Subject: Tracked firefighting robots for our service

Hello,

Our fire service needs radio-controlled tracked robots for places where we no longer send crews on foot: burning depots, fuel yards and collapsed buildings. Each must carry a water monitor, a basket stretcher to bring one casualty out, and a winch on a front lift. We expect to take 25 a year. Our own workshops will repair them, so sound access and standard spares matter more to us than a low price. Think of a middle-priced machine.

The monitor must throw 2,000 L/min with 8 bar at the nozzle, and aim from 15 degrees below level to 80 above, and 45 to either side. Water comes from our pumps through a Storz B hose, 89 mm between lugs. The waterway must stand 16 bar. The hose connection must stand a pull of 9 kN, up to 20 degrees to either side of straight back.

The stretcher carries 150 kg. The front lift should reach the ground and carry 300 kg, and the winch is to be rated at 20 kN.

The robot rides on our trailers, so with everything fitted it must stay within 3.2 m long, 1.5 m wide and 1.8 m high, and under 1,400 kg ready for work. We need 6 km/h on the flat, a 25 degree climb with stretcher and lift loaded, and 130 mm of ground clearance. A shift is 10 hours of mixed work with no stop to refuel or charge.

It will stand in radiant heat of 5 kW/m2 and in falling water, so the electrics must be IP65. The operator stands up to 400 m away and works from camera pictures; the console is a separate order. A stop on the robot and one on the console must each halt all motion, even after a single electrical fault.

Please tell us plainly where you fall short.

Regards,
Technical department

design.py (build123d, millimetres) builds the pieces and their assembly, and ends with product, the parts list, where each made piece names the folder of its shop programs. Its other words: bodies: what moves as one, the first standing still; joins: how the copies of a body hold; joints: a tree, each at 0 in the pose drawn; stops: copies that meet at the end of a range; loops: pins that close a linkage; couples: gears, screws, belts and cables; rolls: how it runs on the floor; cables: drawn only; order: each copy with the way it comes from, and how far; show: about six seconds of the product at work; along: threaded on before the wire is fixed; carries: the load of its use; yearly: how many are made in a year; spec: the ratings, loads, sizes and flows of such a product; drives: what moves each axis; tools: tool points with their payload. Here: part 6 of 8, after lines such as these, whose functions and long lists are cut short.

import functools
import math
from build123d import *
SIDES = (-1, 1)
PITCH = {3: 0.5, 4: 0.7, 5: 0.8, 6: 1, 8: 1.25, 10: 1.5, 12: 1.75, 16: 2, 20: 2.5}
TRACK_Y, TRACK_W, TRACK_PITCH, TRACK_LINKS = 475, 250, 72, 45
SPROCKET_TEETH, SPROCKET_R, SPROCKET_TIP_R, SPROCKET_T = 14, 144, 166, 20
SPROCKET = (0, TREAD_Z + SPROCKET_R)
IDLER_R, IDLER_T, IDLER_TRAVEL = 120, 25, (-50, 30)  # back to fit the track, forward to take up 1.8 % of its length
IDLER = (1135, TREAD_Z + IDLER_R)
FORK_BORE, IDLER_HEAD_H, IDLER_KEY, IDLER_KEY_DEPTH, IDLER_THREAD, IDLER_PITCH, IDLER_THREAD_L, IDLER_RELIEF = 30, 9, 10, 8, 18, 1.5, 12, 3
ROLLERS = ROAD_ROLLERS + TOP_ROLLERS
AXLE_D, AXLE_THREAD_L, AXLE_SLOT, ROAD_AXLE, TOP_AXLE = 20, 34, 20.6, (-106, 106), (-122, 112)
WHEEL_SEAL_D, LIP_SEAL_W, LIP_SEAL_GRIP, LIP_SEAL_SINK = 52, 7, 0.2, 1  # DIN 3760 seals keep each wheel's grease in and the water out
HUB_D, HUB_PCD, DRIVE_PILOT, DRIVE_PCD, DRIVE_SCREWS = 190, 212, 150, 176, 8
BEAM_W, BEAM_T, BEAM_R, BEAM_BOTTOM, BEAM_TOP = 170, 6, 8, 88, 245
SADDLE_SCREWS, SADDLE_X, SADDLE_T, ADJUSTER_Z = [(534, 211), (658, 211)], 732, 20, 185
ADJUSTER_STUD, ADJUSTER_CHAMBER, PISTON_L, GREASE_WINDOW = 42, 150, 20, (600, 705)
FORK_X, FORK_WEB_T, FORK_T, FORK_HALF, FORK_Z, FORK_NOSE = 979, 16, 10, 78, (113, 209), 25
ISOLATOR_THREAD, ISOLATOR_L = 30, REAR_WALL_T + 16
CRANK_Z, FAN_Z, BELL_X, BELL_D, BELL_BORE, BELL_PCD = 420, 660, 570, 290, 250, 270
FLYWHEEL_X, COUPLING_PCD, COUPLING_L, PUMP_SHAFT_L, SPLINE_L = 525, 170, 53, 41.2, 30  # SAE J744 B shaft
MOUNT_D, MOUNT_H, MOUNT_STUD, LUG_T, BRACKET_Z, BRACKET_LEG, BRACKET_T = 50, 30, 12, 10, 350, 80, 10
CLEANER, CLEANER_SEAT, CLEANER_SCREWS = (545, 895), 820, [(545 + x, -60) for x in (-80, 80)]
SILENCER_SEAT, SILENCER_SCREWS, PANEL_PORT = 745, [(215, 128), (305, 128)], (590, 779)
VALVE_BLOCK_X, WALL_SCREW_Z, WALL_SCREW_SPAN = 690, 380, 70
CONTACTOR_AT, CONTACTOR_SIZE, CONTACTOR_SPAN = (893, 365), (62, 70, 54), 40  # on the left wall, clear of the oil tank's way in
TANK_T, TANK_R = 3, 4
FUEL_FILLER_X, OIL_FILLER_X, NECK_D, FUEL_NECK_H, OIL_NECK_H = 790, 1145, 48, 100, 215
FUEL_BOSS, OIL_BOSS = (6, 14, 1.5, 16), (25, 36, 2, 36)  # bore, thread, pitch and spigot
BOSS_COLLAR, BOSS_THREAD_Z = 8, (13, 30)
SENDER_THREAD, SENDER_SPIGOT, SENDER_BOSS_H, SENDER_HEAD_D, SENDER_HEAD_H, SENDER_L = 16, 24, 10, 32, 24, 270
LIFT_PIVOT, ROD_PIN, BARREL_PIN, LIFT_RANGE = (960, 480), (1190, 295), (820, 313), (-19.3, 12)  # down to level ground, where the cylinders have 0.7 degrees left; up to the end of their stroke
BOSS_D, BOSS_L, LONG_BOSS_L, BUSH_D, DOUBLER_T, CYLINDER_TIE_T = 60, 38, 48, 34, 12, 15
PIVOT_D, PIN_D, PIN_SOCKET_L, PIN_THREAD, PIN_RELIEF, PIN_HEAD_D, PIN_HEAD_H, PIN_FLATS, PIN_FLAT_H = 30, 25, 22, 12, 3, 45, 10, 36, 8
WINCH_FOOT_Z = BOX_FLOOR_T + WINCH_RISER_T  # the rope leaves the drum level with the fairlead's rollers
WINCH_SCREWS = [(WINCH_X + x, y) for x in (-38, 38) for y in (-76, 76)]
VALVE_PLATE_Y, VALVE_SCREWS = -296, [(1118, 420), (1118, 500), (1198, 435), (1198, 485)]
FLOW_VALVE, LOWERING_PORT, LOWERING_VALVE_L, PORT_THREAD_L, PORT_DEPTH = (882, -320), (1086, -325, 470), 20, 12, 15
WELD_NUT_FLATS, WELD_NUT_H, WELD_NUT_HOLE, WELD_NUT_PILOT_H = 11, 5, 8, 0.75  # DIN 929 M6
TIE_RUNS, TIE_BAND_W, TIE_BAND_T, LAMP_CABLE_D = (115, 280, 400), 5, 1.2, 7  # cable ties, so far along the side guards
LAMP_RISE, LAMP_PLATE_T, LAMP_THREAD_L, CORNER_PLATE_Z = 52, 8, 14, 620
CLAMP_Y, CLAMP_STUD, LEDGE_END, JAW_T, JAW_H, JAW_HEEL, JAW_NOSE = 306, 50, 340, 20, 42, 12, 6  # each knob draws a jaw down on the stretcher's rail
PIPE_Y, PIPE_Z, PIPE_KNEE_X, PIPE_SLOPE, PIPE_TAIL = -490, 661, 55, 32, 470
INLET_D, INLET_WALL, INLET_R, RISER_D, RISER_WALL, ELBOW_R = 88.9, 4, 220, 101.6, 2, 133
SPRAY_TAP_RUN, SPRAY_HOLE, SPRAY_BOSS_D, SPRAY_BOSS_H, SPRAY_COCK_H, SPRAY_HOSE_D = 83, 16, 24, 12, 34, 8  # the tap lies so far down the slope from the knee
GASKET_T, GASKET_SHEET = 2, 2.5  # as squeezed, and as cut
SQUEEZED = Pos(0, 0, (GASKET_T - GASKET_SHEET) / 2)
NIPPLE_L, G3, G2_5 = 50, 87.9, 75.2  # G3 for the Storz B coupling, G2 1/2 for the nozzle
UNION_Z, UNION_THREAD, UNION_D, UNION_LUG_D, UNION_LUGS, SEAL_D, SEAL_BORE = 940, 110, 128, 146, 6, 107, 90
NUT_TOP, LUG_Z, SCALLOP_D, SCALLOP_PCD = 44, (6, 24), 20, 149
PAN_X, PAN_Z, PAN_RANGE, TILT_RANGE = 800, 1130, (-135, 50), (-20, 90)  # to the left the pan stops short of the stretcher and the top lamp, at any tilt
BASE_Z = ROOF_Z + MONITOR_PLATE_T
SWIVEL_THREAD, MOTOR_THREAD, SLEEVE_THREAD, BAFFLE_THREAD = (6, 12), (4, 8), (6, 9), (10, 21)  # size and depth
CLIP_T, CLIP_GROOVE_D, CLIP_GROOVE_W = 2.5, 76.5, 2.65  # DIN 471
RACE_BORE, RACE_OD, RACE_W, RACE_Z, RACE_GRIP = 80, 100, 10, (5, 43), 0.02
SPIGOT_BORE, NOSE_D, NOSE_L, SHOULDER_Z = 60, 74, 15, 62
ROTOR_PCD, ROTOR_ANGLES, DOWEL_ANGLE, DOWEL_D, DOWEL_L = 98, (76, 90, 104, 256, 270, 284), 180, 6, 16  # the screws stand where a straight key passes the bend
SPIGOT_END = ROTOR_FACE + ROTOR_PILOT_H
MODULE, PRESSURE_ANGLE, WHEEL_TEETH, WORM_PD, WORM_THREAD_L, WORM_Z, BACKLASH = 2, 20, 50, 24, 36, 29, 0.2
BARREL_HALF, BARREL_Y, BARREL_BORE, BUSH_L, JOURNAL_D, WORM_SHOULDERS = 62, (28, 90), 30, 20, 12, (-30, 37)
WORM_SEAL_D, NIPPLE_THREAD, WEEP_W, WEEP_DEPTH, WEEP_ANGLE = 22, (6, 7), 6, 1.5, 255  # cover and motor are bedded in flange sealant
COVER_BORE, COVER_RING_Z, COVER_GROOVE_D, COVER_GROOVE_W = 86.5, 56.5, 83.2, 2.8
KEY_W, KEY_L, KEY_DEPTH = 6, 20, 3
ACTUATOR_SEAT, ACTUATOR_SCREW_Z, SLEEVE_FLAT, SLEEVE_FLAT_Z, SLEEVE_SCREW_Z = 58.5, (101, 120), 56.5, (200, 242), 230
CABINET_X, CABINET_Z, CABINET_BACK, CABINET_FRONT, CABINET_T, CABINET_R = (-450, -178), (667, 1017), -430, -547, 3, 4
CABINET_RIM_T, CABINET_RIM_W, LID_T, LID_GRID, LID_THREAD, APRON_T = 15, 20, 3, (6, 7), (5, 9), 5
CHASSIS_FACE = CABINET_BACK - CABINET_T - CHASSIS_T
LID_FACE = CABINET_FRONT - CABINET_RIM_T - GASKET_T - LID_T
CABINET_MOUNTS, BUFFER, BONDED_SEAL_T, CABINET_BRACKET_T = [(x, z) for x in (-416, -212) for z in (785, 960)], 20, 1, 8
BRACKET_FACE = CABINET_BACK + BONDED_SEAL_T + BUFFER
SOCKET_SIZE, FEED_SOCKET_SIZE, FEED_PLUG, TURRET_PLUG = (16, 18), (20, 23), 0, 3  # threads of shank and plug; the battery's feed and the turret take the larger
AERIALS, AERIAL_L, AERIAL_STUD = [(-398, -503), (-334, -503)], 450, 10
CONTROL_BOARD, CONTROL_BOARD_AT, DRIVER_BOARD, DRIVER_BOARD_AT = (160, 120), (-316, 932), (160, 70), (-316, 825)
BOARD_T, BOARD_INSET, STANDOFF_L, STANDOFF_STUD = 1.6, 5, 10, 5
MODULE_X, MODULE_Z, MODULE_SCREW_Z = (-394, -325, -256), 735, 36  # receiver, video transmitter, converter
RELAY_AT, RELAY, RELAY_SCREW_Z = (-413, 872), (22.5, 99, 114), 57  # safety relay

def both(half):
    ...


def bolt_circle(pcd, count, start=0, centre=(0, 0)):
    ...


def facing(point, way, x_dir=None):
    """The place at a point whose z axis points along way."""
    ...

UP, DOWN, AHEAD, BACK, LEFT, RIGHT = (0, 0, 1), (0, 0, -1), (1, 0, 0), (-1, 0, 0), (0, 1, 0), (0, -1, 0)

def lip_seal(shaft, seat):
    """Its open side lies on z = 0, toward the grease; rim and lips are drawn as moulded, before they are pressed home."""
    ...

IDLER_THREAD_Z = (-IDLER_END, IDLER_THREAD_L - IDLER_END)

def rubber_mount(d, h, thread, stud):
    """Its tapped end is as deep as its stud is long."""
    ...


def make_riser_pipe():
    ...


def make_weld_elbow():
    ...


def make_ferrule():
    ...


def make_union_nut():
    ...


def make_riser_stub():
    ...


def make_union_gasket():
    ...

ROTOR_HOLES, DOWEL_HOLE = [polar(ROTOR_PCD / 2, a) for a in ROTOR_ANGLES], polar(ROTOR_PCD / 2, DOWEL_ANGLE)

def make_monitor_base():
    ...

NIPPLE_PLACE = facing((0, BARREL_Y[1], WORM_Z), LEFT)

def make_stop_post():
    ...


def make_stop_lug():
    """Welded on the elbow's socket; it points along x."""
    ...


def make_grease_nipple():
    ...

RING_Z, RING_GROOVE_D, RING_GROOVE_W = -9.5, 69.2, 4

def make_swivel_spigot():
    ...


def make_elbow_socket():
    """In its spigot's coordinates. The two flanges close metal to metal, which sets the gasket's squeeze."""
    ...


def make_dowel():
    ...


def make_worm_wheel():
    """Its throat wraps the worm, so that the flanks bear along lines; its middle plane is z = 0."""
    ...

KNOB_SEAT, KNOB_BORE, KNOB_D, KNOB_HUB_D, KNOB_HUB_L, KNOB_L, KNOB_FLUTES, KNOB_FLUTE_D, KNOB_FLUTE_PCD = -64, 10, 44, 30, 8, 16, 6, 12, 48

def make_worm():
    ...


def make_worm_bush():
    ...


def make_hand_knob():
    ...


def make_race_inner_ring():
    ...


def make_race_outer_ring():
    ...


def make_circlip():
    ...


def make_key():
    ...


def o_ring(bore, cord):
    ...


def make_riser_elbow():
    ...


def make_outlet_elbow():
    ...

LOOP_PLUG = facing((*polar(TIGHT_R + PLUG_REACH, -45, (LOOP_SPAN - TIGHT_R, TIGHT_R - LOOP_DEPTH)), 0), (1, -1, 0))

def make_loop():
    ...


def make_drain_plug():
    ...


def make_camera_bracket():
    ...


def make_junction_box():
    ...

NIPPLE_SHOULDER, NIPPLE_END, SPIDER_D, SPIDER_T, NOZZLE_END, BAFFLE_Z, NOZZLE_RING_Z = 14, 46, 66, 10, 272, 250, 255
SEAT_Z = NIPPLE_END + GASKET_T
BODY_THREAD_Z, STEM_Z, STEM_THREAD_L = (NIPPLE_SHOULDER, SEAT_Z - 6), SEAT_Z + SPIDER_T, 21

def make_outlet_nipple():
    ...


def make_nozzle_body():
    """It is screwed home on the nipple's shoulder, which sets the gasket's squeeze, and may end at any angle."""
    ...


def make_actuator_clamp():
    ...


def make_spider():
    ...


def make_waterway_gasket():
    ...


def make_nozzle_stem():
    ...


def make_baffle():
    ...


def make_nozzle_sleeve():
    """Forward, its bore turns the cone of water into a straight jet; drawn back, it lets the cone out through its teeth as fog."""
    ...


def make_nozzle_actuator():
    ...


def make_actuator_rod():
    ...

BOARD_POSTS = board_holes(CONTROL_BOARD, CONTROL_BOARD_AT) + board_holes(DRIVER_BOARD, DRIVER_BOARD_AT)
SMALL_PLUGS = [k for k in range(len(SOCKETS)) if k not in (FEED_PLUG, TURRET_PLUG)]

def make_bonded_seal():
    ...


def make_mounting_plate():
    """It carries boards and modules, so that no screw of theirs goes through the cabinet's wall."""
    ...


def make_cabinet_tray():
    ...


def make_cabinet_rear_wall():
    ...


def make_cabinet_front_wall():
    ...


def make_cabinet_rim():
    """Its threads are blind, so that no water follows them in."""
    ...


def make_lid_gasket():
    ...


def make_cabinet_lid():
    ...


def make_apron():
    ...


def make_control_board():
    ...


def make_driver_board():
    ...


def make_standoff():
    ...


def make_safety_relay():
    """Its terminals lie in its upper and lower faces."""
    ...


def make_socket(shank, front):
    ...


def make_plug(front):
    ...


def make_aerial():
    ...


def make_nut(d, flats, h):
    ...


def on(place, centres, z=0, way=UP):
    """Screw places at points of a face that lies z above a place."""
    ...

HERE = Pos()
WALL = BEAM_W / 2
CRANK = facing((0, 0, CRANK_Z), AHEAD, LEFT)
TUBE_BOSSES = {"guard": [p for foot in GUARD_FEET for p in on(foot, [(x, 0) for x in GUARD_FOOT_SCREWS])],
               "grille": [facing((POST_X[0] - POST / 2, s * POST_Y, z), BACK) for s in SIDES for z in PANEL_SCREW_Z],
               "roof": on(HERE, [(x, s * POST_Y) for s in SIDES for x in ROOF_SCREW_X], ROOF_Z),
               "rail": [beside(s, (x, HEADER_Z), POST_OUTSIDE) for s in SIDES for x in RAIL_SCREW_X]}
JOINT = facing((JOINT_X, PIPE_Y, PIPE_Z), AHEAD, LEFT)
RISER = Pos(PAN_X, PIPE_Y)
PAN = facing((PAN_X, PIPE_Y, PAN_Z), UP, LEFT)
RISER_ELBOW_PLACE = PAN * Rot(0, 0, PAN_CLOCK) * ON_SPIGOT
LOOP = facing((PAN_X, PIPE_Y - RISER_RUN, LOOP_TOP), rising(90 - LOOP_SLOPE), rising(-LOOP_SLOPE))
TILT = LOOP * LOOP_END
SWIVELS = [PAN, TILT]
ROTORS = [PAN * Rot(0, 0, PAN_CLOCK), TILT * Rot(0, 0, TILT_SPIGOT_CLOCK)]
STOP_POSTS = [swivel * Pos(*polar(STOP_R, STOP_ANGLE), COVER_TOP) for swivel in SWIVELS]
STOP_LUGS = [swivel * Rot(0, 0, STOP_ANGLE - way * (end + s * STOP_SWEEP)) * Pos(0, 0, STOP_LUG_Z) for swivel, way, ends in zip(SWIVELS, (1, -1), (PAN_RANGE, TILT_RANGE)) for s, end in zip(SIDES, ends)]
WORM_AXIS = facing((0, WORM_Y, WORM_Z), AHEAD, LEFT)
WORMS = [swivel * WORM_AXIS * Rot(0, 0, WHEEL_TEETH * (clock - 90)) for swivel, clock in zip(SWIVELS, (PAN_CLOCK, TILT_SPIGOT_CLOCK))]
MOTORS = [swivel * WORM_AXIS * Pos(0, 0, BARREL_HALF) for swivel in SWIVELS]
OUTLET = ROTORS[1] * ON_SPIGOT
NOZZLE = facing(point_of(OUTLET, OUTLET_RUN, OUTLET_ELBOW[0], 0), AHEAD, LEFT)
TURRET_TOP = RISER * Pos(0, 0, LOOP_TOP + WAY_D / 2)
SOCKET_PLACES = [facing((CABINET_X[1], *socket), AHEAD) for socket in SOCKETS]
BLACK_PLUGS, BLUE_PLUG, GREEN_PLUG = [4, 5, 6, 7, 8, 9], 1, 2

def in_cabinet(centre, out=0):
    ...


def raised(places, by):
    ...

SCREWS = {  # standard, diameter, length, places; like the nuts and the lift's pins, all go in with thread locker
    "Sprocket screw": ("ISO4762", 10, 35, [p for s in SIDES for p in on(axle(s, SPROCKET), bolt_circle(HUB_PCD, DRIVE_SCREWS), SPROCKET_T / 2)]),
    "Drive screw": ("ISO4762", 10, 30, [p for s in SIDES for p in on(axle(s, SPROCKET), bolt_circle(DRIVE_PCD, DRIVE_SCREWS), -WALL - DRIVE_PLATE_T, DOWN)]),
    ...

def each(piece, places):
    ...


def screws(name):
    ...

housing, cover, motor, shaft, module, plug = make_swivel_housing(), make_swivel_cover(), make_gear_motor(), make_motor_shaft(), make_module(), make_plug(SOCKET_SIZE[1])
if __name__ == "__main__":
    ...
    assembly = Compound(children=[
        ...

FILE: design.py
        JOINT * Pos(0, 0, 3) * make_riser_pipe(),  # Riser pipe-1
        Pos(PAN_X - ELBOW_R, PIPE_Y, PIPE_Z) * make_weld_elbow(),  # Weld elbow-1
        RISER * Pos(0, 0, UNION_Z) * make_ferrule(),  # Ferrule-1
        RISER * Pos(0, 0, UNION_Z) * make_union_nut(),  # Union nut-1
        *each(make_union_gasket(), [RISER * Pos(0, 0, z) * SQUEEZED for z in (UNION_Z, BASE_Z + 8)]),  # Union gasket
        RISER * Pos(0, 0, BASE_Z) * make_riser_stub(),  # Riser stub-1

        PAN * make_monitor_base(),  # Monitor base-1
        PAN * housing,  # Pan housing-1
        TILT * housing,  # Tilt housing-1
        PAN * cover,  # Pan cover-1
        TILT * cover,  # Tilt cover-1
        *each(make_swivel_spigot(), ROTORS),  # Swivel spigot
        *each(make_race_inner_ring(), [p * Pos(0, 0, z) for p in SWIVELS for z in RACE_Z]),  # Race inner ring
        *each(make_race_outer_ring(), [p * Pos(0, 0, z) for p in SWIVELS for z in RACE_Z]),  # Race outer ring
        *each(make_circlip(), raised(ROTORS, RACE_Z[0] - CLIP_T)),  # Circlip
        *each(make_key(), [p * Pos(RACE_BORE / 2 - KEY_DEPTH, 0, WORM_Z) for p in ROTORS]),  # Key
        *each(make_worm_wheel(), raised(ROTORS, WORM_Z)),  # Worm wheel
        *each(o_ring(69, 3), raised(ROTORS, RING_Z)),  # Swivel seal
        *each(o_ring(83, 2), raised(ROTORS, COVER_RING_Z)),  # Cover seal
        *each(make_elbow_socket(), ROTORS),  # Elbow socket
        *each(make_dowel(), [p * Pos(*DOWEL_HOLE, SHOULDER_Z) for p in ROTORS]),  # Dowel
        *each(make_stop_lug(), STOP_LUGS),  # Stop lug
        *each(make_stop_post(), STOP_POSTS),  # Stop post
        *each(make_waterway_gasket(), [p * SQUEEZED for p in raised(ROTORS, SPIGOT_END) + raised([NOZZLE], NIPPLE_END)]),  # Waterway gasket
        *each(make_worm(), WORMS),  # Worm
        *each(make_worm_bush(), [p * WORM_AXIS * Pos(0, 0, z) for p in SWIVELS for z in (WORM_SHOULDERS[0] - BUSH_L, WORM_SHOULDERS[1])]),  # Worm bush
        *each(lip_seal(JOURNAL_D, WORM_SEAL_D), [p * WORM_AXIS * facing((0, 0, LIP_SEAL_W - BARREL_HALF), DOWN) for p in SWIVELS]),  # Worm seal
        *each(make_grease_nipple(), [p * NIPPLE_PLACE for p in SWIVELS]),  # Grease nipple
        *each(make_hand_knob(), [p * facing((0, 0, KNOB_SEAT), DOWN, AHEAD) for p in WORMS]),  # Hand knob
        MOTORS[0] * motor,  # Pan motor-1
        MOTORS[1] * motor,  # Tilt motor-1
        WORMS[0] * Pos(0, 0, BARREL_HALF) * shaft,  # Pan motor shaft-1
        WORMS[1] * Pos(0, 0, BARREL_HALF) * shaft,  # Tilt motor shaft-1
        RISER_ELBOW_PLACE * make_riser_elbow(),  # Riser elbow-1
        LOOP * make_loop(),  # Loop-1
        LOOP * LOOP_PLUG * make_drain_plug(),  # Drain plug-1
        TURRET_TOP * make_camera_bracket(),  # Camera bracket-1
        TURRET_TOP * Pos(0, 0, 6) * make_junction_box(),  # Junction box-1
        OUTLET * make_outlet_elbow(),  # Outlet elbow-1
        NOZZLE * make_outlet_nipple(),  # Outlet nipple-1
        NOZZLE * make_nozzle_body(),  # Nozzle body-1
        NOZZLE * Pos(0, 0, SEAT_Z) * make_spider(),  # Spider-1
        NOZZLE * make_nozzle_stem(),  # Nozzle stem-1
        NOZZLE * facing((0, 0, SEAT_Z), DOWN) * make_nut(10, 16, 8.4),  # Stem nut-1
        NOZZLE * make_baffle(),  # Baffle-1
        NOZZLE * Pos(0, 0, NOZZLE_RING_Z) * o_ring(75, 3),  # Sleeve seal-1
        NOZZLE * make_nozzle_sleeve(),  # Nozzle sleeve-1
        *each(make_actuator_clamp(), [NOZZLE * Pos(0, 0, z) for z in ACTUATOR_SCREW_Z]),  # Actuator clamp
        NOZZLE * make_nozzle_actuator(),  # Nozzle actuator-1
        NOZZLE * make_actuator_rod(),  # Actuator rod-1

        HERE * make_cabinet_tray(),  # Cabinet tray-1
        Pos(CABINET_X[0]) * make_cabinet_rear_wall(),  # Cabinet rear wall-1
        Pos(CABINET_X[1] - CABINET_T) * make_cabinet_front_wall(),  # Cabinet front wall-1
        Pos(0, CABINET_FRONT) * make_cabinet_rim(),  # Cabinet rim-1
        Pos(0, CABINET_FRONT - CABINET_RIM_T) * make_apron(),  # Apron-1
        Pos(0, CABINET_FRONT - CABINET_RIM_T + (GASKET_SHEET - GASKET_T) / 2) * make_lid_gasket(),  # Lid gasket-1
        Pos(0, LID_FACE + LID_T) * make_cabinet_lid(),  # Cabinet lid-1

        *each(rubber_mount(BUFFER, BUFFER, 6, CABINET_BRACKET_T), [facing((x, BRACKET_FACE, z), RIGHT) for x, z in CABINET_MOUNTS]),  # Cabinet buffer
        *each(make_bonded_seal(), [facing((x, CABINET_BACK, z), LEFT) for x, z in CABINET_MOUNTS]),  # Bonded seal
        Pos(0, CHASSIS_FACE) * make_mounting_plate(),  # Mounting plate-1
        *each(make_standoff(), [in_cabinet(c) for c in BOARD_POSTS]),  # Standoff
        in_cabinet(CONTROL_BOARD_AT, STANDOFF_L) * make_control_board(),  # Control board-1
        in_cabinet(DRIVER_BOARD_AT, STANDOFF_L) * make_driver_board(),  # Driver board-1
        in_cabinet((MODULE_X[0], MODULE_Z)) * module,  # Radio receiver-1
        in_cabinet((MODULE_X[1], MODULE_Z)) * module,  # Video transmitter-1
        in_cabinet((MODULE_X[2], MODULE_Z)) * module,  # Converter-1
        in_cabinet(RELAY_AT) * make_safety_relay(),  # Safety relay-1
        SOCKET_PLACES[FEED_PLUG] * make_socket(*FEED_SOCKET_SIZE),  # Feed socket-1
        SOCKET_PLACES[TURRET_PLUG] * make_socket(*FEED_SOCKET_SIZE),  # Turret socket-1
        *each(make_nut(20, 30, 10), [SOCKET_PLACES[k] * facing((0, 0, -CABINET_T), DOWN) for k in (FEED_PLUG, TURRET_PLUG)]),  # Feed nut
        SOCKET_PLACES[FEED_PLUG] * make_plug(FEED_SOCKET_SIZE[1]),  # Feed plug-1
        SOCKET_PLACES[TURRET_PLUG] * make_plug(FEED_SOCKET_SIZE[1]),  # Turret plug-1
        *each(make_socket(*SOCKET_SIZE), [SOCKET_PLACES[k] for k in SMALL_PLUGS]),  # Socket
        *each(make_nut(16, 24, 8), [SOCKET_PLACES[k] * facing((0, 0, -CABINET_T), DOWN) for k in SMALL_PLUGS]),  # Socket nut
        *each(plug, [SOCKET_PLACES[k] for k in BLACK_PLUGS]),  # Plug
        SOCKET_PLACES[BLUE_PLUG] * plug,  # Blue plug-1
        SOCKET_PLACES[GREEN_PLUG] * plug,  # Green plug-1
        *each(make_aerial(), on(HERE, AERIALS, CABINET_Z[1])),  # Aerial
        *each(make_nut(6, 10, 5.2), on(HERE, AERIALS, CABINET_Z[1] - CABINET_T, DOWN)),  # Aerial nut

        *screws("Sprocket screw"),  # Sprocket screw
        *screws("Drive screw"),  # Drive screw
        *screws("Guide screw"),  # Guide screw
        *screws("Saddle screw"),  # Saddle screw
        *screws("Fork bolt"),  # Fork bolt
        *screws("Axle screw"),  # Axle screw
        *screws("Frame screw"),  # Frame screw
        *screws("Hatch bolt"),  # Hatch bolt
        *screws("Belly screw"),  # Belly screw
        *screws("Hose guard screw"),  # Hose guard screw
        *screws("Clip screw"),  # Clip screw
        *screws("Tool pad bolt"),  # Tool pad bolt
        *screws("Mount bolt"),  # Mount bolt
        *screws("Coupling screw"),  # Coupling screw
        *screws("Bell screw"),  # Bell screw
        *screws("Pump screw"),  # Pump screw
        *screws("Engine bolt"),  # Engine bolt
        *screws("Block screw"),  # Block screw
        *screws("Contactor screw"),  # Contactor screw
        *screws("Foot screw"),  # Foot screw
        *screws("Strap screw"),  # Strap screw
        *screws("Box bolt"),  # Box bolt
        *screws("Winch screw"),  # Winch screw
        *screws("Fairlead screw"),  # Fairlead screw
        *screws("Valve screw"),  # Valve screw
        *screws("Flow valve screw"),  # Flow valve screw
        *screws("Guard bolt"),  # Guard bolt
        *screws("Guard foot screw"),  # Guard foot screw
        *screws("Hood screw"),  # Hood screw
        *screws("Vent screw"),  # Vent screw
        *screws("Panel screw"),  # Panel screw
        *screws("Grille screw"),  # Grille screw
        *screws("Lamp bolt"),  # Lamp bolt
        *screws("Camera bolt"),  # Camera bolt
        *screws("Outrigger bolt"),  # Outrigger bolt
        *screws("Pipe foot bolt"),  # Pipe foot bolt
        *screws("Rail screw"),  # Rail screw
        *screws("Upright screw"),  # Upright screw
        *screws("Side lamp screw"),  # Side lamp screw
        *screws("Roof screw"),  # Roof screw
        *screws("Flange bolt"),  # Flange bolt
        *screws("Base bolt"),  # Base bolt
        *screws("Swivel screw"),  # Swivel screw
        *screws("Stop screw"),  # Stop screw
        *screws("Motor screw"),  # Motor screw
        *screws("Elbow screw"),  # Elbow screw
        *screws("Knob screw"),  # Knob screw
        *screws("Junction screw"),  # Junction screw
        *screws("Actuator screw"),  # Actuator screw
        *screws("Clamp screw"),  # Clamp screw
        *screws("Sleeve screw"),  # Sleeve screw
        *screws("Buffer screw"),  # Buffer screw
        *screws("Board screw"),  # Board screw
        *screws("Module screw"),  # Module screw
        *screws("Lid screw"),  # Lid screw
    ])


# ======================================================================== The product

def copies(name, *numbers):
    return [f"{name}-{n}" for n in numbers]


def first(name, count, start=1):
    return copies(name, *range(start, start + count))


def share(name, count, k):
    """The k-th set (from 0) of so many copies."""
    return first(name, count, count * k + 1)


def made(material, finish, *names, **more):
    return {name: {"folder": name.lower().replace(" ", "_"), "material": material, "finish": finish, **more} for name in names}


def unit(bought, material, finish, grams, **more):
    return {"bought": bought, "material": material, "finish": finish, "grams": grams, **more}


def thread(d, start, end, male=False, pitch=None):
    return {"male": male, "d": d, "pitch": pitch or PITCH[d], "from": list(start), "to": list(end)}


def threads(d, centres, z0, z1):
    return [thread(d, (*c, z0), (*c, z1)) for c in centres]


def axial(d, z0, z1, male=False, pitch=None):
    return thread(d, (0, 0, z0), (0, 0, z1), male, pitch)


S355, S235, C45, SS304, AL6061, AL5052 = "structural steel S355", "mild steel S235", "steel C45", "stainless steel 304", "aluminium 6061-T6", "aluminium 5052-H32"
BLACK, SLATE, RED, SILVER, ANODISED = "#17181a paint", "#2b323a paint", "#d2251c paint", "#c4c9d0 paint", "#1a1a1c anodised"
DRIVE = "hydraulic track drive: 15 cc piston motor, 22:1 planetary gearbox, spring brake, 200 bar, 900 N m"
ENGINE = "three-cylinder diesel engine 26 kW at 3000 rpm, with 12 V starter, 55 A alternator, fan and fan guard, stop solenoid, throttle actuator, glow plugs and fused glow relay"
PUMPS = "pump stack SAE B: two 16 cc closed-loop piston pumps with 12 V proportional control, charge pump, 8 cc gear pump"
ADJUSTER = "track adjuster: grease cylinder with check valve and 15 kN recoil spring, stroke 80"
CYLINDER = "hydraulic cylinder 50/30 x 100, eye ends for 25 mm pins, 180 bar"
WINCH = "electric winch 20 kN: 12 V 1.3 kW motor, 200 A, 166:1 planetary gearbox, load brake, contactor with mirror contact and 15 m of rope"
PAN_MOTOR = "sealed planetary gear motor 42 mm, 24 V, 200 rpm at 2.3 N m, 3.3 N m at 3.5 A, battery-free multi-turn absolute encoder (SSI), 6 mm hexagon shaft"
TILT_MOTOR = "sealed planetary gear motor 42 mm, 24 V, 85 rpm at 4 N m, 5.8 N m at 3 A, battery-free multi-turn absolute encoder (SSI), 6 mm hexagon shaft"
ACTUATOR = "sealed linear actuator 24 V 0.5 A, 300 N, 5 mm/s, stroke 25, self-locking, end switches"
RACE, LAMP, CLEANER_UNIT, ISOLATOR = "four-point contact thin section bearing 80 x 100 x 10, sealed, static 15 kN radial and 37 kN axial", "LED work lamp 12 V 18 W, IP67", "air cleaner 5 inch with element and end cap", "battery isolator switch 12 V 250 A"
STOP_UNIT = "sealed emergency stop switch IP67 for a 22 mm hole, latching mushroom head, 2 NC contacts 10 A"
PLUG = "sealed round cable plug M18, 12 poles, 3 A, its coding ring set to one socket alone"
WHEEL_BEARING = "cylindrical roller bearing NJ 204 C4, 20 x 47 x 14, static 22 kN"  # the tight seat takes up half of its radial clearance; the inner ring's rib lies on the collar
HIGH_TENSILE = ("Coupling screw", "Bell screw", "Winch screw")  # class 8.8, like all the zinc-plated screws
HOT_SCREWS = ("Hood screw", "Vent screw")  # their thread lock bears 230 C
PLUG_THREAD = [axial(18, 6, 17, pitch=1)]
LARGE_SOCKET_THREADS, LARGE_PLUG_THREAD = [axial(20, -16, 0, male=True, pitch=1.5), axial(23, 5, 17, male=True, pitch=1)], [axial(23, 6, 17, pitch=1)]
FUEL_NUT, OIL_NUT = ([axial(d, BOSS_THREAD_Z[0] + 2, BOSS_THREAD_Z[1], pitch=pitch)] for _, d, pitch, _ in (FUEL_BOSS, OIL_BOSS))

PIECES = {
    **made(S355, BLACK, "Hull tub", "Rear wall", "Front wall", "Battery hatch", "Pivot doubler", "Cylinder tie", "Deck", "Tool pad", "Cross beam", "Beam flange", "Tow eye", "Lift carrier", "Lift tube", "Monitor plate", "Outrigger", "Bumper",
           "Box wall", "Box floor", "Box strip", "Box back", "Box rim", "Fairlead plate", "Winch riser", "Rack post", "Rack runner", "Rack rung", "Cradle", "Clamp jaw", "Cabinet bracket", "Short boss", "Long boss"),
    **made(S355, SLATE, "Rear ear", "Ear rib", "Front ear", "Drive plate", "Drive rib", "Skid", "Beam pad", "Saddle web", "Saddle leg", "Fork web", "Fork leg", "Inner fork leg", "Idler disc", "Idler hub", "Lift arm", "Valve plate"),
    **made(S235, SLATE, "Track beam", "Upper guide"),
    **made(S235, BLACK, "Belly cover", "Hose guard", "Radiator tab", "Sender boss", "Engine bracket", "Hood tab", "Battery strap", "Fuel tank side", "Fuel tank rear", "Fuel tank front", "Oil tank side", "Oil tank rear", "Oil tank front", "Fuel neck", "Oil neck",
           "Fuel sump", "Sump floor", "Fuel boss", "Oil boss", "Tank foot", "Rear post", "Post", "Header", "Front header", "Header stub", "Roof beam", "Tube boss", "Guard foot", "Post sole", "Right top guard", "Left top guard", "Right side guard", "Left side guard",
           "Nose rail", "Guard tie", "Firewall", "Battery stop", "Corner plate", "Lamp plate", "Panel strip", "Rear grille", "Upright face", "Front cheek", "Rear cheek", "Roof", "Roof shield"),
    **made(S235, RED, "Right panel", "Left panel", "Vent hatch", "Vent shield"),
    **made(S235, "steel", "Dip pipe"),
    **made(S235, "zinc steel", "Lower guide", "Tie bar", "Idler spacer", "Rail spacer", "Rail sleeve"),
    **made(C45, SLATE, "Roller"),
    **made(C45, "zinc steel", "Road axle", "Top axle", "Idler axle"),
    **made("alloy steel 42CrMo4", "zinc steel", "Pivot pin", "Cylinder pin"),
    **made("wear steel 450 HB", BLACK, "Sprocket"),
    **made(S235, RED, "Hood", "Hood rear", "Hood nose"),  # hood, eyes and vent hatch take a silicone-polyester powder that bears 250 C
    **made(S235, BLACK, "Hood eye"),
    **made("foam", "black foam", "Battery pad", "Radiator seal"),
    **made("HDPE", "#e8781c plastic", "Stretcher shell"),
    **made("aluminium 6061-T4", "#f09040 paint", "Stretcher rail"),
    **made("rubber EPDM", "black rubber", "Union gasket", "Waterway gasket", "Lid gasket"),
    **made("aluminium 6063-T6", "aluminium", "Right rail", "Left rail"),
    **made(SS304, "stainless steel", "Inlet pipe", "Inlet nipple", "Pipe foot", "Pipe saddle", "Pipe keel", "Spray boss", "Inlet flange", "Riser flange", "Riser pipe", "Ferrule", "Riser stub", "Spider", "Nozzle stem", "Baffle",
           "Idler collar", "Road collar", "Top collar", "Stop post", "Saddle shim"),
    **made("stainless steel 420", "stainless steel", "Worm"),
    **made(AL6061, "aluminium", "Pump plate", "Union nut", "Swivel spigot", "Rail splice", "Actuator clamp"),
    **made(AL6061, ANODISED, "Monitor base", "Nozzle body", "Nozzle sleeve", "Hand knob"),
    **made(AL6061, ANODISED, "Pan housing", folder="swivel_housing"),
    **made(AL6061, "aluminium", "Tilt housing", folder="swivel_housing"),
    **made(AL6061, ANODISED, "Pan cover", folder="swivel_cover"),
    **made(AL6061, "aluminium", "Tilt cover", folder="swivel_cover"),
    **made("aluminium A356", SILVER, "Riser elbow", "Loop", "Outlet elbow"),
    **made(AL6061, SILVER, "Outlet nipple", "Elbow socket", "Stop lug"),
    **made(AL5052, SILVER, "Camera bracket"),
    **made("phosphor bronze", "bronze", "Worm bush"),
    **made(AL5052, BLACK, "Cabinet tray", "Cabinet rear wall", "Cabinet front wall", "Cabinet rim", "Apron", "Cabinet lid"),
    **made(AL5052, "aluminium", "Mounting plate", "Type plate"),
    **made("FR4", "green", "Control board", "Driver board"),
    "Track": unit("rubber track 250 x 72 x 45 with steel cords and forged bars", "rubber", "#2a2a2c rubber", 47000),
    "Drive motor": unit(DRIVE, "cast iron", SLATE, 17000, threads=threads(10, bolt_circle(DRIVE_PCD, DRIVE_SCREWS), -WALL, 20 - WALL)),
    "Drive hub": unit(DRIVE, "cast iron", SLATE, 15000, threads=threads(10, bolt_circle(HUB_PCD, DRIVE_SCREWS), -SPROCKET_T / 2, -SPROCKET_T / 2 - 16)),
    "Adjuster barrel": unit(ADJUSTER, "steel", BLACK, 2900, threads=[axial(20, -ADJUSTER_STUD, 0, male=True)]),
    "Adjuster rod": unit(ADJUSTER, "steel, hard chromed", "chrome", 700, threads=[axial(12, FORK_X - SADDLE_X, FORK_X - SADDLE_X - 22)]),
    "Bearing inner ring": unit(WHEEL_BEARING, "bearing steel", "ground steel", 45),
    "Bearing outer ring": unit(WHEEL_BEARING, "bearing steel", "ground steel", 70),
    "Wheel seal": unit("shaft seal 30 x 52 x 7 with dust lip, DIN 3760 AS", "rubber NBR", "black rubber", 12),
    "Worm seal": unit("shaft seal 12 x 22 x 7 with dust lip, DIN 3760 AS", "rubber NBR", "black rubber", 3),
    "Grease nipple": unit("grease nipple M6, DIN 71412 A", "stainless steel", "stainless steel", 2, threads=[axial(6, -5.5, 0, male=True)]),
    "Axle nut": {"bought": "ISO4032 M20", "finish": "zinc steel"},
    "Fairlead nut": {"bought": "ISO4032 M10", "finish": "zinc steel"},
    "Upright nut": {"bought": "ISO4032 M8", "finish": "stainless steel"},
    "Aerial nut": {"bought": "ISO4032 M6", "finish": "stainless steel"},
    "Flange nut": {"bought": "ISO4032 M12", "finish": "stainless steel"},
    "Stem nut": {"bought": "ISO4032 M10", "finish": "stainless steel"},
    "Socket nut": {"bought": "ISO4035 M16x1.5", "finish": "nickel"},
    "Feed nut": {"bought": "ISO4035 M20x1.5", "finish": "nickel"},
    "Blue cap": unit("blanking plug M12 with 36 mm head", "PA6", "#46b4e6 plastic", 8, threads=[axial(12, -BEAM_T, 0, male=True)]),
    "Engine": unit(ENGINE, "cast iron", "#55595e paint", 135000, threads=[*(thread(8, (BELL_X, *c), (BELL_X - 20, *c)) for c in bolt_circle(BELL_PCD, 6, centre=(0, CRANK_Z))),
                                                                          *threads(8, CLEANER_SCREWS, CLEANER_SEAT, CLEANER_SEAT - 14), *threads(8, SILENCER_SCREWS, SILENCER_SEAT, SILENCER_SEAT - 16)]),
    "Crankshaft": unit(ENGINE, "steel", "steel", 30000, threads=threads(8, bolt_circle(COUPLING_PCD, 4), FLYWHEEL_X, FLYWHEEL_X - 16)),
    "Fan guard": unit(ENGINE, "steel", "zinc steel", 1100),
    "Coupling": unit("flywheel flange coupling 130 N m with splined hub", "PA6-GF30", "black plastic", 1200),
    "Pump stack": unit(PUMPS, "cast iron", "#3c5a78 paint", 27000),
    "Pump shaft": unit(PUMPS, "steel", "steel", 470),
    "Engine mount": unit("captive engine mount 64 x 30, 100 kg, snubbed at 3 mm, M10 stud and tapped end", "rubber NR", "zinc steel", 260, threads=[axial(10, -MOUNT_STUD, 0, male=True), axial(10, MOUNT_H, MOUNT_H - MOUNT_STUD)]),
    "Rubber mount": unit("rubber buffer 50 x 30, M10 stud and tapped end", "rubber NR", "black rubber", 150, threads=[axial(10, -MOUNT_STUD, 0, male=True), axial(10, MOUNT_H, MOUNT_H - MOUNT_STUD)]),
    "Radiator": unit("combined radiator and oil cooler 35 kW, core 79 deep, with shroud and fan ring", "aluminium", "#303236 paint", 18000),
    "Air cleaner": unit(CLEANER_UNIT, "PP", "black plastic", 1800, threads=[thread(80, (CLEANER[0], -285, CLEANER[1]), (CLEANER[0], -265, CLEANER[1]), pitch=4)]),
    "Air cleaner cap": unit(CLEANER_UNIT, "PP", "#d2251c plastic", 200, threads=[axial(80, -16, 0, male=True, pitch=4)]),
    "Silencer": unit("spark-arresting silencer with tail pipe", "stainless steel", "stainless steel", 5500),
    "Valve block": unit("hydraulic valve block, three 12 V 1.5 A solenoid sections: lift, lower, brake release; relief valve set to 80 bar", "aluminium", "aluminium", 5000, threads=threads(8, bolt_circle(WALL_SCREW_SPAN, 2), 0, 16)),
    "Oil filter": unit("spin-on hydraulic return filter 10 um, 60 l/min", "steel", "white paint", 1800, threads=threads(8, bolt_circle(WALL_SCREW_SPAN, 2), 0, 16)),
    "Winch contactor": unit("sealed contactor 12 V 200 A, coil 0.8 A, with mirror contact, tapped base and terminals for the winch's control wires", "PA6-GF30", "black plastic", 450, threads=threads(6, bolt_circle(CONTACTOR_SPAN, 2), 0, 12)),
    "Battery": unit("lead-acid starter battery 12 V 70 Ah, L3 case", "PP", "black plastic", 18000),
    "Fuse block": unit("battery pole clamp with fuses of 200 A and 40 A, a starter stud, an insulated return stud and a cover", "PA6-GF30", "red plastic", 180),
    "Isolator": unit(ISOLATOR, "PA6-GF30", "black plastic", 250, threads=[axial(ISOLATOR_THREAD, 6, ISOLATOR_L, male=True, pitch=1.5)]),
    "Isolator key": unit(ISOLATOR, "PA6-GF30", "red plastic", 40, threads=[axial(ISOLATOR_THREAD, 0, 16, pitch=1.5)]),
    "Filler cap": unit("filler cap M48 x 2 with splash-proof breather and flame gauze", "aluminium", ANODISED, 90, threads=[axial(NECK_D, -12, 0, pitch=2)]),
    "Fuel cock": unit("ball valve DN6 with swivel nut M14 x 1.5 and sealing ring, crimped on its hose", "brass", "nickel", 110, threads=FUEL_NUT),
    "Fuel hose end": unit("crimped hose end DN6 with swivel nut M14 x 1.5 and sealing ring", "steel", "zinc steel", 55, threads=FUEL_NUT),
    "Drain cap": unit("blanking nut M14 x 1.5 with sealing ring", "steel", "zinc steel", 30, threads=FUEL_NUT),
    "Suction cock": unit("ball valve DN25 with swivel nut M36 x 2 and sealing ring, crimped on its hose", "brass", "nickel", 850, threads=OIL_NUT),
    "Oil hose end": unit("crimped hose end DN25 with swivel nut M36 x 2 and sealing ring", "steel", "zinc steel", 330, threads=OIL_NUT),
    "Tank sender": unit("resistive level sender 270 long with 90 C temperature switch, M16, sealed", "stainless steel", "stainless steel", 190, threads=[axial(SENDER_THREAD, -12, 0, male=True)]),
    "Pivot bush": unit("wrapped composite bush 30 x 34 x 20", "mild steel strip with sintered bronze and PTFE lining", "tin-plated steel", 30),
    "Cylinder barrel": unit(CYLINDER, "steel", BLACK, 3162),
    "Cylinder rod": unit(CYLINDER, "steel, hard chromed", "chrome", 2163),
    "Winch": unit(WINCH, "aluminium", BLACK, 8500, threads=threads(8, WINCH_SCREWS, WINCH_FOOT_Z, WINCH_FOOT_Z + 18)),
    "Winch drum": unit(WINCH, "steel", "zinc steel", 3500),
    "Fairlead": unit("roller fairlead, holes 210 apart", "steel", "zinc steel", 1900),
    "Hook": unit("winch hook with eye, 20 kN", "forged steel", "zinc steel", 260),
    "Holding valve": unit("double load-holding valve, ports M16 x 1.5, 250 bar", "aluminium", "aluminium", 900,
                          threads=[thread(16, *((LOWERING_PORT[0] + x, LOWERING_PORT[1] - VALVE_PLATE_Y, LOWERING_PORT[2]) for x in (0, PORT_DEPTH)), pitch=1.5)]),
    "Lowering valve": unit("screw-in pressure-compensated flow regulator 3.8 l/min, free return, M16 x 1.5", "steel", "zinc steel", 65, threads=[axial(16, -PORT_THREAD_L, 0, male=True, pitch=1.5)]),
    "Diverter valve": unit("six-way solenoid diverter valve G3/8, 12 V 1.5 A, 250 bar, with banjo fittings and quick couplers", "aluminium", "aluminium", 1250),
    "Transfer tube": unit("plug-in oil transfer tube 14 x 28 with a seal at each end, 250 bar", "steel", "zinc steel", 20),
    "Flow valve": unit("pressure-compensated flow control valve G3/8, set to 5.9 l/min, free return", "steel", "#c8b878 paint", 1900, threads=threads(6, bolt_circle(60, 2), 0, 14)),
    "Hose clip": unit("rubber-lined P-clip 11 x 15 for an M6 screw, DIN 3016-1", "stainless steel", "stainless steel", 9),
    "Hood washer": unit("large washer ISO7093 M6, 18 x 1.6", "stainless steel", "stainless steel", 2.8),
    "Weld nut": unit("hexagon weld nut M6, DIN 929", "steel", RED, 3, threads=[axial(6, -WELD_NUT_PILOT_H, WELD_NUT_H)]),  # bought bare, and coated with the hood
    "Roof plug": unit("push-in blanking plug for a 110 mm hole, with pull tab", "rubber EPDM", "black rubber", 55),
    "Cable tie": unit("cable tie 4.8 x 200", "PA66", "white plastic", 1, flexible=True),
    "Spray cock": unit("ball valve with strainer, two crimped hose outlets and a sealed M10 stud, 25 bar", "brass", "#d2251c paint", 190, threads=[axial(10, -10, 0, male=True)]),
    "Spray nozzle": unit("full cone nozzle 110 degrees, 10 l/min at 8 bar, on an elbow with M10 stud and crimped hose inlet", "brass", "nickel", 95, threads=[axial(10, 0, LAMP_PLATE_T, male=True)]),
    "Hull grommet": unit("push-in cable grommet for a 32 mm hole", "rubber EPDM", "black rubber", 6),
    "Box grommet": unit("push-in cable grommet for a 32 mm hole in 8 mm plate", "rubber EPDM", "black rubber", 7),
    "Hose grommet": unit("push-in grommet for an 80 mm hole", "rubber EPDM", "black rubber", 15),
    "Edge trim": unit("edge trim, U section for 2 mm sheet, cut to length", "rubber EPDM", "black rubber", 9, flexible=True),
    "Bonded seal": unit("bonded seal M6, 6.7 x 11 x 1, steel ring with a sealing lip", "steel", "zinc steel", 0.4),
    "Grommet": unit("rubber grommet for a 60 mm hole", "rubber EPDM", "black rubber", 12, flexible=True),
    "Stop button": unit(STOP_UNIT, "PA6", "red plastic", 28, threads=[axial(22, -13, -0.5, male=True, pitch=1.5)]),
    "Stop button nut": unit(STOP_UNIT, "PA6", "grey plastic", 3, threads=[axial(22, 0, 6, pitch=1.5)]),
    "Stop contacts": unit(STOP_UNIT, "PA6", "grey plastic", 28),
    "Lamp": unit(LAMP, "aluminium", BLACK, 430, threads=[axial(8, 0, LAMP_THREAD_L)]),
    "Lamp lens": unit(LAMP, "PC", "chrome", 15),
    "Amber marker": unit("LED marker lamp 12 V 2 W, amber, M6 stud", "PC", "#f07818 plastic", 45, threads=[axial(6, 0, LAMP_PLATE_T, male=True)]),
    "Camera": unit("day and night camera 12 V 4 W, IP67", "aluminium", "#3a3d42 paint", 520, threads=[axial(8, 0, LAMP_THREAD_L)]),
    "Rivet": unit("blind rivet 4.8 x 10, large flange 16, aluminium, grip 4 to 6", "aluminium", "aluminium", 1.2, set=True),
    "Splice rivet": unit("blind rivet 4.8 x 14, large flange 16, aluminium, grip 7.5 to 9.5", "aluminium", "aluminium", 1.4, set=True),
    "Clamp knob": unit("star knob 44 with M8 x 50 stud", "PA6", "black plastic", 45, threads=[axial(8, -CLAMP_STUD, 0, male=True)]),
    "Strap": unit("two-piece stretcher strap 44 x 1500 with loop ends and buckle", "webbing", "#2f8fd8 fabric", 90, flexible=True),
    "Leg strap": unit("two-piece stretcher strap 44 x 1500 with loop ends and buckle", "webbing", "black fabric", 90, flexible=True),
    "Grip": unit("rubber hand grip 28 x 36 x 70", "rubber EPDM", "black rubber", 32),
    "Hose coupling": unit("Storz B fixed coupling, 89 between lugs, G3 female, 16 bar", "aluminium", "aluminium", 650, threads=[axial(G3, 20, NIPPLE_L, pitch=2.309)]),
    "Weld elbow": unit("butt-weld elbow 90 degrees, 101.6 x 2, R 133, EN 10253", SS304, "stainless steel", 1040),
    "Race inner ring": unit(RACE, "bearing steel", "ground steel", 75),
    "Race outer ring": unit(RACE, "bearing steel", "ground steel", 77),
    "Worm wheel": unit("throated worm wheel CuSn12, module 2, 50 teeth, for a single-start right-hand worm of 24 pitch diameter, bore 80 with keyway", "phosphor bronze", "bronze", 650),
    "Circlip": unit("shaft circlip DIN 471 80 x 2.5, groove 76.5 x 2.65", "spring steel", "blackened spring steel", 28, flexible=True),
    "Key": unit("parallel key 6 x 6 x 20, DIN 6885 A", "stainless steel", "stainless steel", 5),
    "Dowel": {"bought": f"ISO2338 {DOWEL_D}x{DOWEL_L}", "finish": "stainless steel"},
    "Swivel seal": {"bought": "ORING 69x3", "material": "rubber EPDM"},
    "Flange seal": {"bought": "ORING 112x3.5", "material": "rubber EPDM"},
    "Cover seal": {"bought": "ORING 83x2", "material": "rubber NBR"},
    "Sleeve seal": {"bought": "ORING 75x3", "material": "rubber EPDM"},
    "Pan motor": unit(PAN_MOTOR, "steel", BLACK, 720),
    "Pan motor shaft": unit(PAN_MOTOR, "steel", "steel", 12),
    "Tilt motor": unit(TILT_MOTOR, "steel", SILVER, 720),
    "Tilt motor shaft": unit(TILT_MOTOR, "steel", "steel", 12),
    "Drain plug": unit("screw plug M12 with seal", "PA6", "black plastic", 6, threads=[axial(12, -12, 0, male=True)]),
    "Junction box": unit("sealed junction box with terminals and glands, IP67", "aluminium", "aluminium", 260),
    "Nozzle actuator": unit(ACTUATOR, "aluminium", BLACK, 380),
    "Actuator rod": unit(ACTUATOR, "stainless steel", "stainless steel", 70),
    "Cabinet buffer": unit("rubber buffer 20 x 20, M6 stud and tapped end", "rubber NR", "black rubber", 20, threads=[axial(6, -CABINET_BRACKET_T, 0, male=True), axial(6, BUFFER, BUFFER - CABINET_BRACKET_T)]),
    "Standoff": unit("hexagon standoff M3 x 10, male and female", "brass", "brass", 2, threads=[axial(3, -STANDOFF_STUD, 0, male=True), axial(3, STANDOFF_L, STANDOFF_L - 6)]),
    "Radio receiver": unit("safety radio receiver 12 V 2 W with CAN, two stop contacts and a start contact, 500 m", "aluminium", "#e0a010 paint", 190),
    "Video transmitter": unit("video transmitter 12 V 8 W, three inputs", "aluminium", "aluminium", 170),
    "Converter": unit("dc converter 12 V to 24 V, 8 A, with input fuse and enable input", "aluminium", "aluminium", 280),
    "Safety relay": unit("safety relay 12 V 2.5 W, category 4: two channels with cross-short detection, monitored reset, three force-guided contacts 8 A, with fixing ears", "PC", "#e8c010 plastic", 200),
    "Feed socket": unit("sealed round panel socket M23, 2 poles, 50 A for 10 mm2, M20 shank", "brass", "nickel", 55, threads=LARGE_SOCKET_THREADS),
    "Feed plug": unit("sealed round cable plug M23, 2 poles, 50 A for 10 mm2", "brass", "nickel", 95, threads=LARGE_PLUG_THREAD),
    "Turret socket": unit("sealed round panel socket M23, 19 poles, 8 A, shielded, M20 shank", "brass", "nickel", 55, threads=LARGE_SOCKET_THREADS),
    "Turret plug": unit("sealed round cable plug M23, 19 poles, 8 A, shielded", "brass", "nickel", 95, threads=LARGE_PLUG_THREAD),
    "Socket": unit("sealed round panel socket M18, 12 poles, 3 A, coding ring with 12 settings, M16 shank", "brass", "nickel", 30, threads=[axial(16, -16, 0, male=True, pitch=1.5), axial(18, 5, 17, male=True, pitch=1)]),
    "Plug": unit(PLUG, "brass", "nickel", 55, threads=PLUG_THREAD),
    "Blue plug": unit(PLUG, "brass", "#2f78c8 plastic", 55, threads=PLUG_THREAD),
    "Green plug": unit(PLUG, "brass", "#2f9a5a plastic", 55, threads=PLUG_THREAD),
    "Aerial": unit("rod aerial 450 long, sealed foot with M6 stud", "PA6", "black plastic", 70, threads=[axial(6, -AERIAL_STUD, 0, male=True)]),
    **{name: {"bought": f"{standard} M{d}x{length}" + (" with heat-resistant thread lock" if name in HOT_SCREWS else ""),
              "finish": "stainless steel" if (d < 10 and name not in HIGH_TENSILE) or name in ("Flange bolt", "Base bolt") else "zinc steel"} for name, (standard, d, length, _) in SCREWS.items()},
}
PLANNED_THREADS = {
    "Short boss": [axial(PIN_THREAD, -PIN_SOCKET_L, -BOSS_L)], "Long boss": [axial(PIN_THREAD, -PIN_SOCKET_L, -LONG_BOSS_L)],
    **{pin: [axial(PIN_THREAD, -BOSS_L, -PIN_SOCKET_L - PIN_RELIEF, male=True)] for pin in ("Pivot pin", "Cylinder pin")},
    "Idler axle": [axial(IDLER_THREAD, *IDLER_THREAD_Z, male=True, pitch=IDLER_PITCH)],
    "Inner fork leg": [thread(IDLER_THREAD, *((IDLER[0], y, IDLER[1]) for y in both(FORK_T / 2)), pitch=IDLER_PITCH)],
    "Union nut": [axial(UNION_THREAD, -2, NUT_TOP, pitch=2)], "Riser stub": [axial(UNION_THREAD, UNION_Z + GASKET_T - BASE_Z, UNION_Z + GASKET_T - BASE_Z + 46, male=True, pitch=2)],
    "Outlet nipple": [axial(G2_5, 20, NIPPLE_END, male=True, pitch=2.309)], "Nozzle body": [axial(G2_5, *BODY_THREAD_Z, pitch=2.309)],
    **{name: [axial(AXLE_D, *sorted((end, end - s * AXLE_THREAD_L)), male=True) for s, end in zip(SIDES, ends)] for name, ends in (("Road axle", ROAD_AXLE), ("Top axle", TOP_AXLE))},
    "Fuel neck": [axial(NECK_D, FUEL_NECK_H - 16, FUEL_NECK_H, male=True, pitch=2)], "Oil neck": [axial(NECK_D, OIL_NECK_H - 16, OIL_NECK_H, male=True, pitch=2)],
    **{name: [axial(d, *BOSS_THREAD_Z, male=True, pitch=pitch)] for name, (_, d, pitch, _) in (("Fuel boss", FUEL_BOSS), ("Oil boss", OIL_BOSS))},
    "Sender boss": [axial(SENDER_THREAD, -TANK_T, SENDER_BOSS_H)], "Spray boss": [axial(10, -INLET_WALL, SPRAY_BOSS_H)],
    "Inlet nipple": [axial(G3, 26, NIPPLE_L, male=True, pitch=2.309)], "Baffle": [axial(10, BAFFLE_Z, BAFFLE_Z + BAFFLE_THREAD[1])],
    "Nozzle stem": [axial(10, STEM_Z - STEM_THREAD_L, STEM_Z - 3, male=True), axial(10, BAFFLE_Z + 3, BAFFLE_Z + 18, male=True)],
}
for piece, planned in PLANNED_THREADS.items():
    PIECES[piece]["threads"] = planned

SIDE_NAMES = ("right", "left")
NOZZLE_PIECES = ["Outlet elbow-1", "Outlet nipple-1", "Nozzle body-1", "Spider-1", "Waterway gasket-3", "Nozzle stem-1", "Stem nut-1", "Baffle-1", "Sleeve seal-1", "Nozzle actuator-1",
                 *(c for name in ("Actuator clamp", "Actuator screw", "Clamp screw") for c in first(name, 2))]
LIFT_FRAME = [*first("Lift arm", 2), "Lift tube-1", "Lift carrier-1", *first("Short boss", 2, 3)]
BOX_PLATES = ["Box floor-1", "Box strip-1", "Box back-1", "Box wall-1", "Box rim-1", "Fairlead plate-1", *first("Winch riser", 2)]


def rotor_pieces(k):
    return [f"Swivel spigot-{k + 1}", f"Worm wheel-{k + 1}", f"Key-{k + 1}", f"Circlip-{k + 1}", *share("Race inner ring", 2, k), f"Swivel seal-{k + 1}", f"Waterway gasket-{k + 1}", f"Elbow socket-{k + 1}",
            f"Dowel-{k + 1}", *share("Elbow screw", len(ROTOR_HOLES), k), f"Cover seal-{k + 1}", *share("Stop lug", 2, k)]


def tube_bosses(use, k=0, sets=2):
    """The k-th of so many equal sets of the bosses for one use."""
    uses, count = list(TUBE_BOSSES), len(TUBE_BOSSES[use]) // sets
    return first("Tube boss", count, 1 + count * k + sum(len(TUBE_BOSSES[other]) for other in uses[:uses.index(use)]))


BODIES = {"frame": ["Hull tub-1"]}
JOINTS, JOINS = [], []


def joint(name, kind, parent, pieces, at, axis, **more):
    BODIES[name] = pieces
    JOINTS.append({"name": name, "type": kind, "on": parent, "moves": name, "at": list(at), "axis": list(axis), **more})


def join(kind, base, *others):
    JOINS.extend([other, base, kind] for other in others)

for k, side in enumerate(SIDES):
    n, hand, y = k + 1, SIDE_NAMES[k], side * TRACK_Y
    joint(f"{hand} sprocket", "hinge", "frame", [f"Drive hub-{n}", f"Sprocket-{n}", *share("Sprocket screw", DRIVE_SCREWS, k)], (SPROCKET[0], y, SPROCKET[1]), LEFT)
    joint(f"{hand} fork", "slide", "frame", [f"Fork web-{n}", f"Fork leg-{n}", f"Inner fork leg-{n}", f"Adjuster rod-{n}", f"Fork bolt-{n}", f"Idler axle-{n}", f"Axle screw-{n}", f"Idler spacer-{n}", *share("Idler collar", 2, k), *share("Bearing inner ring", 2, 12 + k)],
          (FORK_X, y, ADJUSTER_Z), AHEAD, range=list(IDLER_TRAVEL), holds_by=[f"Adjuster barrel-{n}", f"Adjuster rod-{n}"])
    joint(f"{hand} idler", "hinge", f"{hand} fork", [f"Idler disc-{n}", f"Idler hub-{n}", *share("Bearing outer ring", 2, 12 + k), *share("Wheel seal", 2, 12 + k)], (IDLER[0], y, IDLER[1]), LEFT)
    for i, (x, z) in enumerate(ROLLERS):
        r = len(ROLLERS) * k + i
        joint(f"{hand} roller {i + 1}", "hinge", "frame", [f"Roller-{r + 1}", *share("Bearing outer ring", 2, r), *share("Wheel seal", 2, r)], (x, y, z), LEFT)
        join("press", f"Roller-{r + 1}", *share("Bearing outer ring", 2, r), *share("Wheel seal", 2, r))
    join("weld", f"Track beam-{n}", f"Rear ear-{n}", f"Drive plate-{n}", *(c for name in ("Front ear", "Skid", "Beam pad", "Upper guide") for c in share(name, 2, k)))
    join("weld", f"Saddle web-{n}", *share("Saddle leg", 2, k))
    join("weld", f"Fork web-{n}", f"Fork leg-{n}", f"Inner fork leg-{n}")
    join("weld", f"Idler hub-{n}", f"Idler disc-{n}")
    join("press", f"Idler hub-{n}", *share("Bearing outer ring", 2, 12 + k), *share("Wheel seal", 2, 12 + k))
    join("weld", f"Rear ear-{n}", f"Ear rib-{n}")
    join("weld", f"Drive plate-{n}", f"Drive rib-{n}")
    join("weld", f"Lift arm-{n}", "Lift tube-1", "Lift carrier-1", f"Short boss-{n + 2}")
    join("press", f"Lift arm-{n}", f"Pivot bush-{n}")
    join("weld", f"Outrigger-{n}", f"Upright face-{n}", f"Front cheek-{n}", f"Rear cheek-{n}")
    join("weld", f"Upright face-{n}", f"Front cheek-{n}", f"Rear cheek-{n}")
    join("weld", f"Rear post-{n}", f"Post sole-{n}", "Header-1", f"Panel strip-{n}", *tube_bosses("grille", k))
    join("weld", f"Post-{n}", f"Post sole-{n + 2}", "Front header-1", f"Panel strip-{n + 2}", *tube_bosses("guard", 2 + k, 4))
    join("weld", f"Roof beam-{n}", "Header-1", "Front header-1", *tube_bosses("roof", k), *tube_bosses("rail", k))
    join("weld", f"{hand.title()} top guard-1", f"Guard foot-{n}", "Bumper-1", "Guard tie-1")
    join("weld", f"{hand.title()} side guard-1", f"Guard foot-{n + 2}", "Bumper-1", f"Corner plate-{n}")
    join("weld", f"Pivot doubler-{n}", "Hull tub-1", f"Short boss-{n}")
    join("weld", f"Long boss-{n}", "Cylinder tie-1")
    join("weld", f"Rack runner-{n}", *copies("Rack post", n, n + 2), *first("Rack rung", 3), *share("Cradle", 2, k))
    join("weld", f"Cross beam-{n}", "Hull tub-1", *copies("Beam flange", n, n + 2))
    join("weld", f"Fuel tank side-{n}", "Fuel tank rear-1", "Fuel tank front-1", f"Tank foot-{n}")
    join("weld", f"Oil tank side-{n}", "Oil tank rear-1", "Oil tank front-1", f"Tank foot-{n + 2}")
    join("press", f"{('Pan', 'Tilt')[k]} housing-1", f"Race outer ring-{2 * n - 1}", f"Worm seal-{n}")
    join("weld", f"Elbow socket-{n}", *share("Stop lug", 2, k))
    join("press", f"Swivel spigot-{n}", f"Dowel-{n}")
    join("press", f"{('Pan', 'Tilt')[k]} cover-1", f"Race outer ring-{2 * n}")
    join("weld", "Hood nose-1", f"Hood eye-{n}")
    join("glue", f"Rail splice-{n}", *first("Stretcher rail", 2))
    join("weld", f"Pipe saddle-{n}", "Inlet pipe-1", "Pipe foot-1", "Pipe keel-1")
    join("tie", f"{hand.title()} side guard-1", *share("Cable tie", len(TIE_RUNS), k))
join("weld", "Hull tub-1", "Rear wall-1", "Front wall-1", "Deck-1", "Battery stop-1", *first("Engine bracket", 4), *first("Short boss", 2), *first("Long boss", 2))
join("weld", "Deck-1", "Rear wall-1", "Front wall-1")
join("weld", "Battery hatch-1", "Tow eye-1")
join("glue", "Battery hatch-1", "Battery pad-1")
join("clamp", "Battery-1", "Fuse block-1")
join("weld", "Bumper-1", "Nose rail-1")
join("weld", "Firewall-1", "Front header-1", *first("Panel strip", 2, 3))
join("snap", "Front wall-1", "Hull grommet-1")
join("snap", "Hull tub-1", *first("Hose grommet", 4))
join("snap", "Box back-1", "Box grommet-1")
join("weld", "Deck-1", "Valve plate-1", "Tool pad-1", *first("Hood tab", 4))
join("weld", "Fuel tank front-1", "Fuel tank rear-1", "Fuel neck-1", "Sender boss-1")
join("weld", "Oil tank front-1", "Oil tank rear-1", "Oil neck-1", "Sender boss-2")
join("weld", "Fuel tank rear-1", *first("Fuel boss", 2), "Fuel sump-1")
join("weld", "Fuel sump-1", "Sump floor-1", "Fuel boss-3", "Dip pipe-1")
join("weld", "Fuel boss-1", "Dip pipe-1")
join("weld", "Oil tank rear-1", *first("Oil boss", 2), "Fuel boss-4")
join("weld", "Box wall-1", "Box floor-1", "Box back-1", "Box rim-1", "Fairlead plate-1")
join("weld", "Box floor-1", "Box strip-1", "Fairlead plate-1", *first("Winch riser", 2))
join("weld", "Box back-1", "Box floor-1", "Box rim-1")
join("weld", "Front header-1", "Lamp plate-1", "Monitor plate-1", *tube_bosses("guard"))
join("weld", "Header stub-1", "Header-1", "Cabinet bracket-1")
join("weld", "Header-1", *first("Radiator tab", 2))
join("glue", "Rear grille-1", "Radiator seal-1")
join("glue", "Rear ear-1", "Type plate-1")
join("weld", "Hood-1", "Hood rear-1", "Hood nose-1", *first("Weld nut", 4))  # TIG in a jig: the rear mitre is dressed flush, the nose's is welded from inside and shows as a seam
join("snap", "Roof-1", *first("Roof plug", 2))
join("weld", "Roof-1", *first("Rack post", 4), "Roof shield-1")
join("weld", "Vent hatch-1", "Vent shield-1")
join("weld", "Inlet pipe-1", "Inlet nipple-1", "Inlet flange-1", "Pipe keel-1", "Spray boss-1")
join("weld", "Pipe foot-1", "Pipe keel-1")
join("weld", "Riser pipe-1", "Riser flange-1", "Weld elbow-1")
join("weld", "Weld elbow-1", "Ferrule-1")
join("weld", "Riser elbow-1", "Elbow socket-1", "Loop-1", "Camera bracket-1")
join("weld", "Outlet elbow-1", "Elbow socket-2", "Outlet nipple-1")
join("clamp", "Nozzle body-1", *first("Actuator clamp", 2))
join("weld", "Cabinet tray-1", "Cabinet rear wall-1", "Cabinet front wall-1", "Cabinet rim-1")
join("weld", "Cabinet rim-1", "Cabinet rear wall-1", "Cabinet front wall-1", "Apron-1")
join("snap", "Right panel-1", "Grommet-1", "Edge trim-1")
join("snap", "Firewall-1", "Grommet-2")
join("tie", "Stretcher rail-2", "Strap-1")
join("tie", "Leg strap-1", *share("Grip", 2, 2))
for k, gripped in enumerate(("Stretcher rail-2", "Stretcher rail-1")):
    join("glue", gripped, *share("Grip", 4, k))

joint("crank", "hinge", "frame", ["Crankshaft-1", "Coupling-1", "Pump shaft-1", *first("Coupling screw", 4)], CRANK.position, AHEAD)
joint("lift", "hinge", "frame", [*LIFT_FRAME, *BOX_PLATES, *first("Pivot bush", 2), *first("Cylinder pin", 2, 3), *first("Box bolt", 4), "Winch-1", *first("Winch screw", 4), "Box grommet-1", "Fairlead-1", *first("Fairlead screw", 2), *first("Fairlead nut", 2)],
      (LIFT_PIVOT[0], 0, LIFT_PIVOT[1]), RIGHT, range=list(LIFT_RANGE))
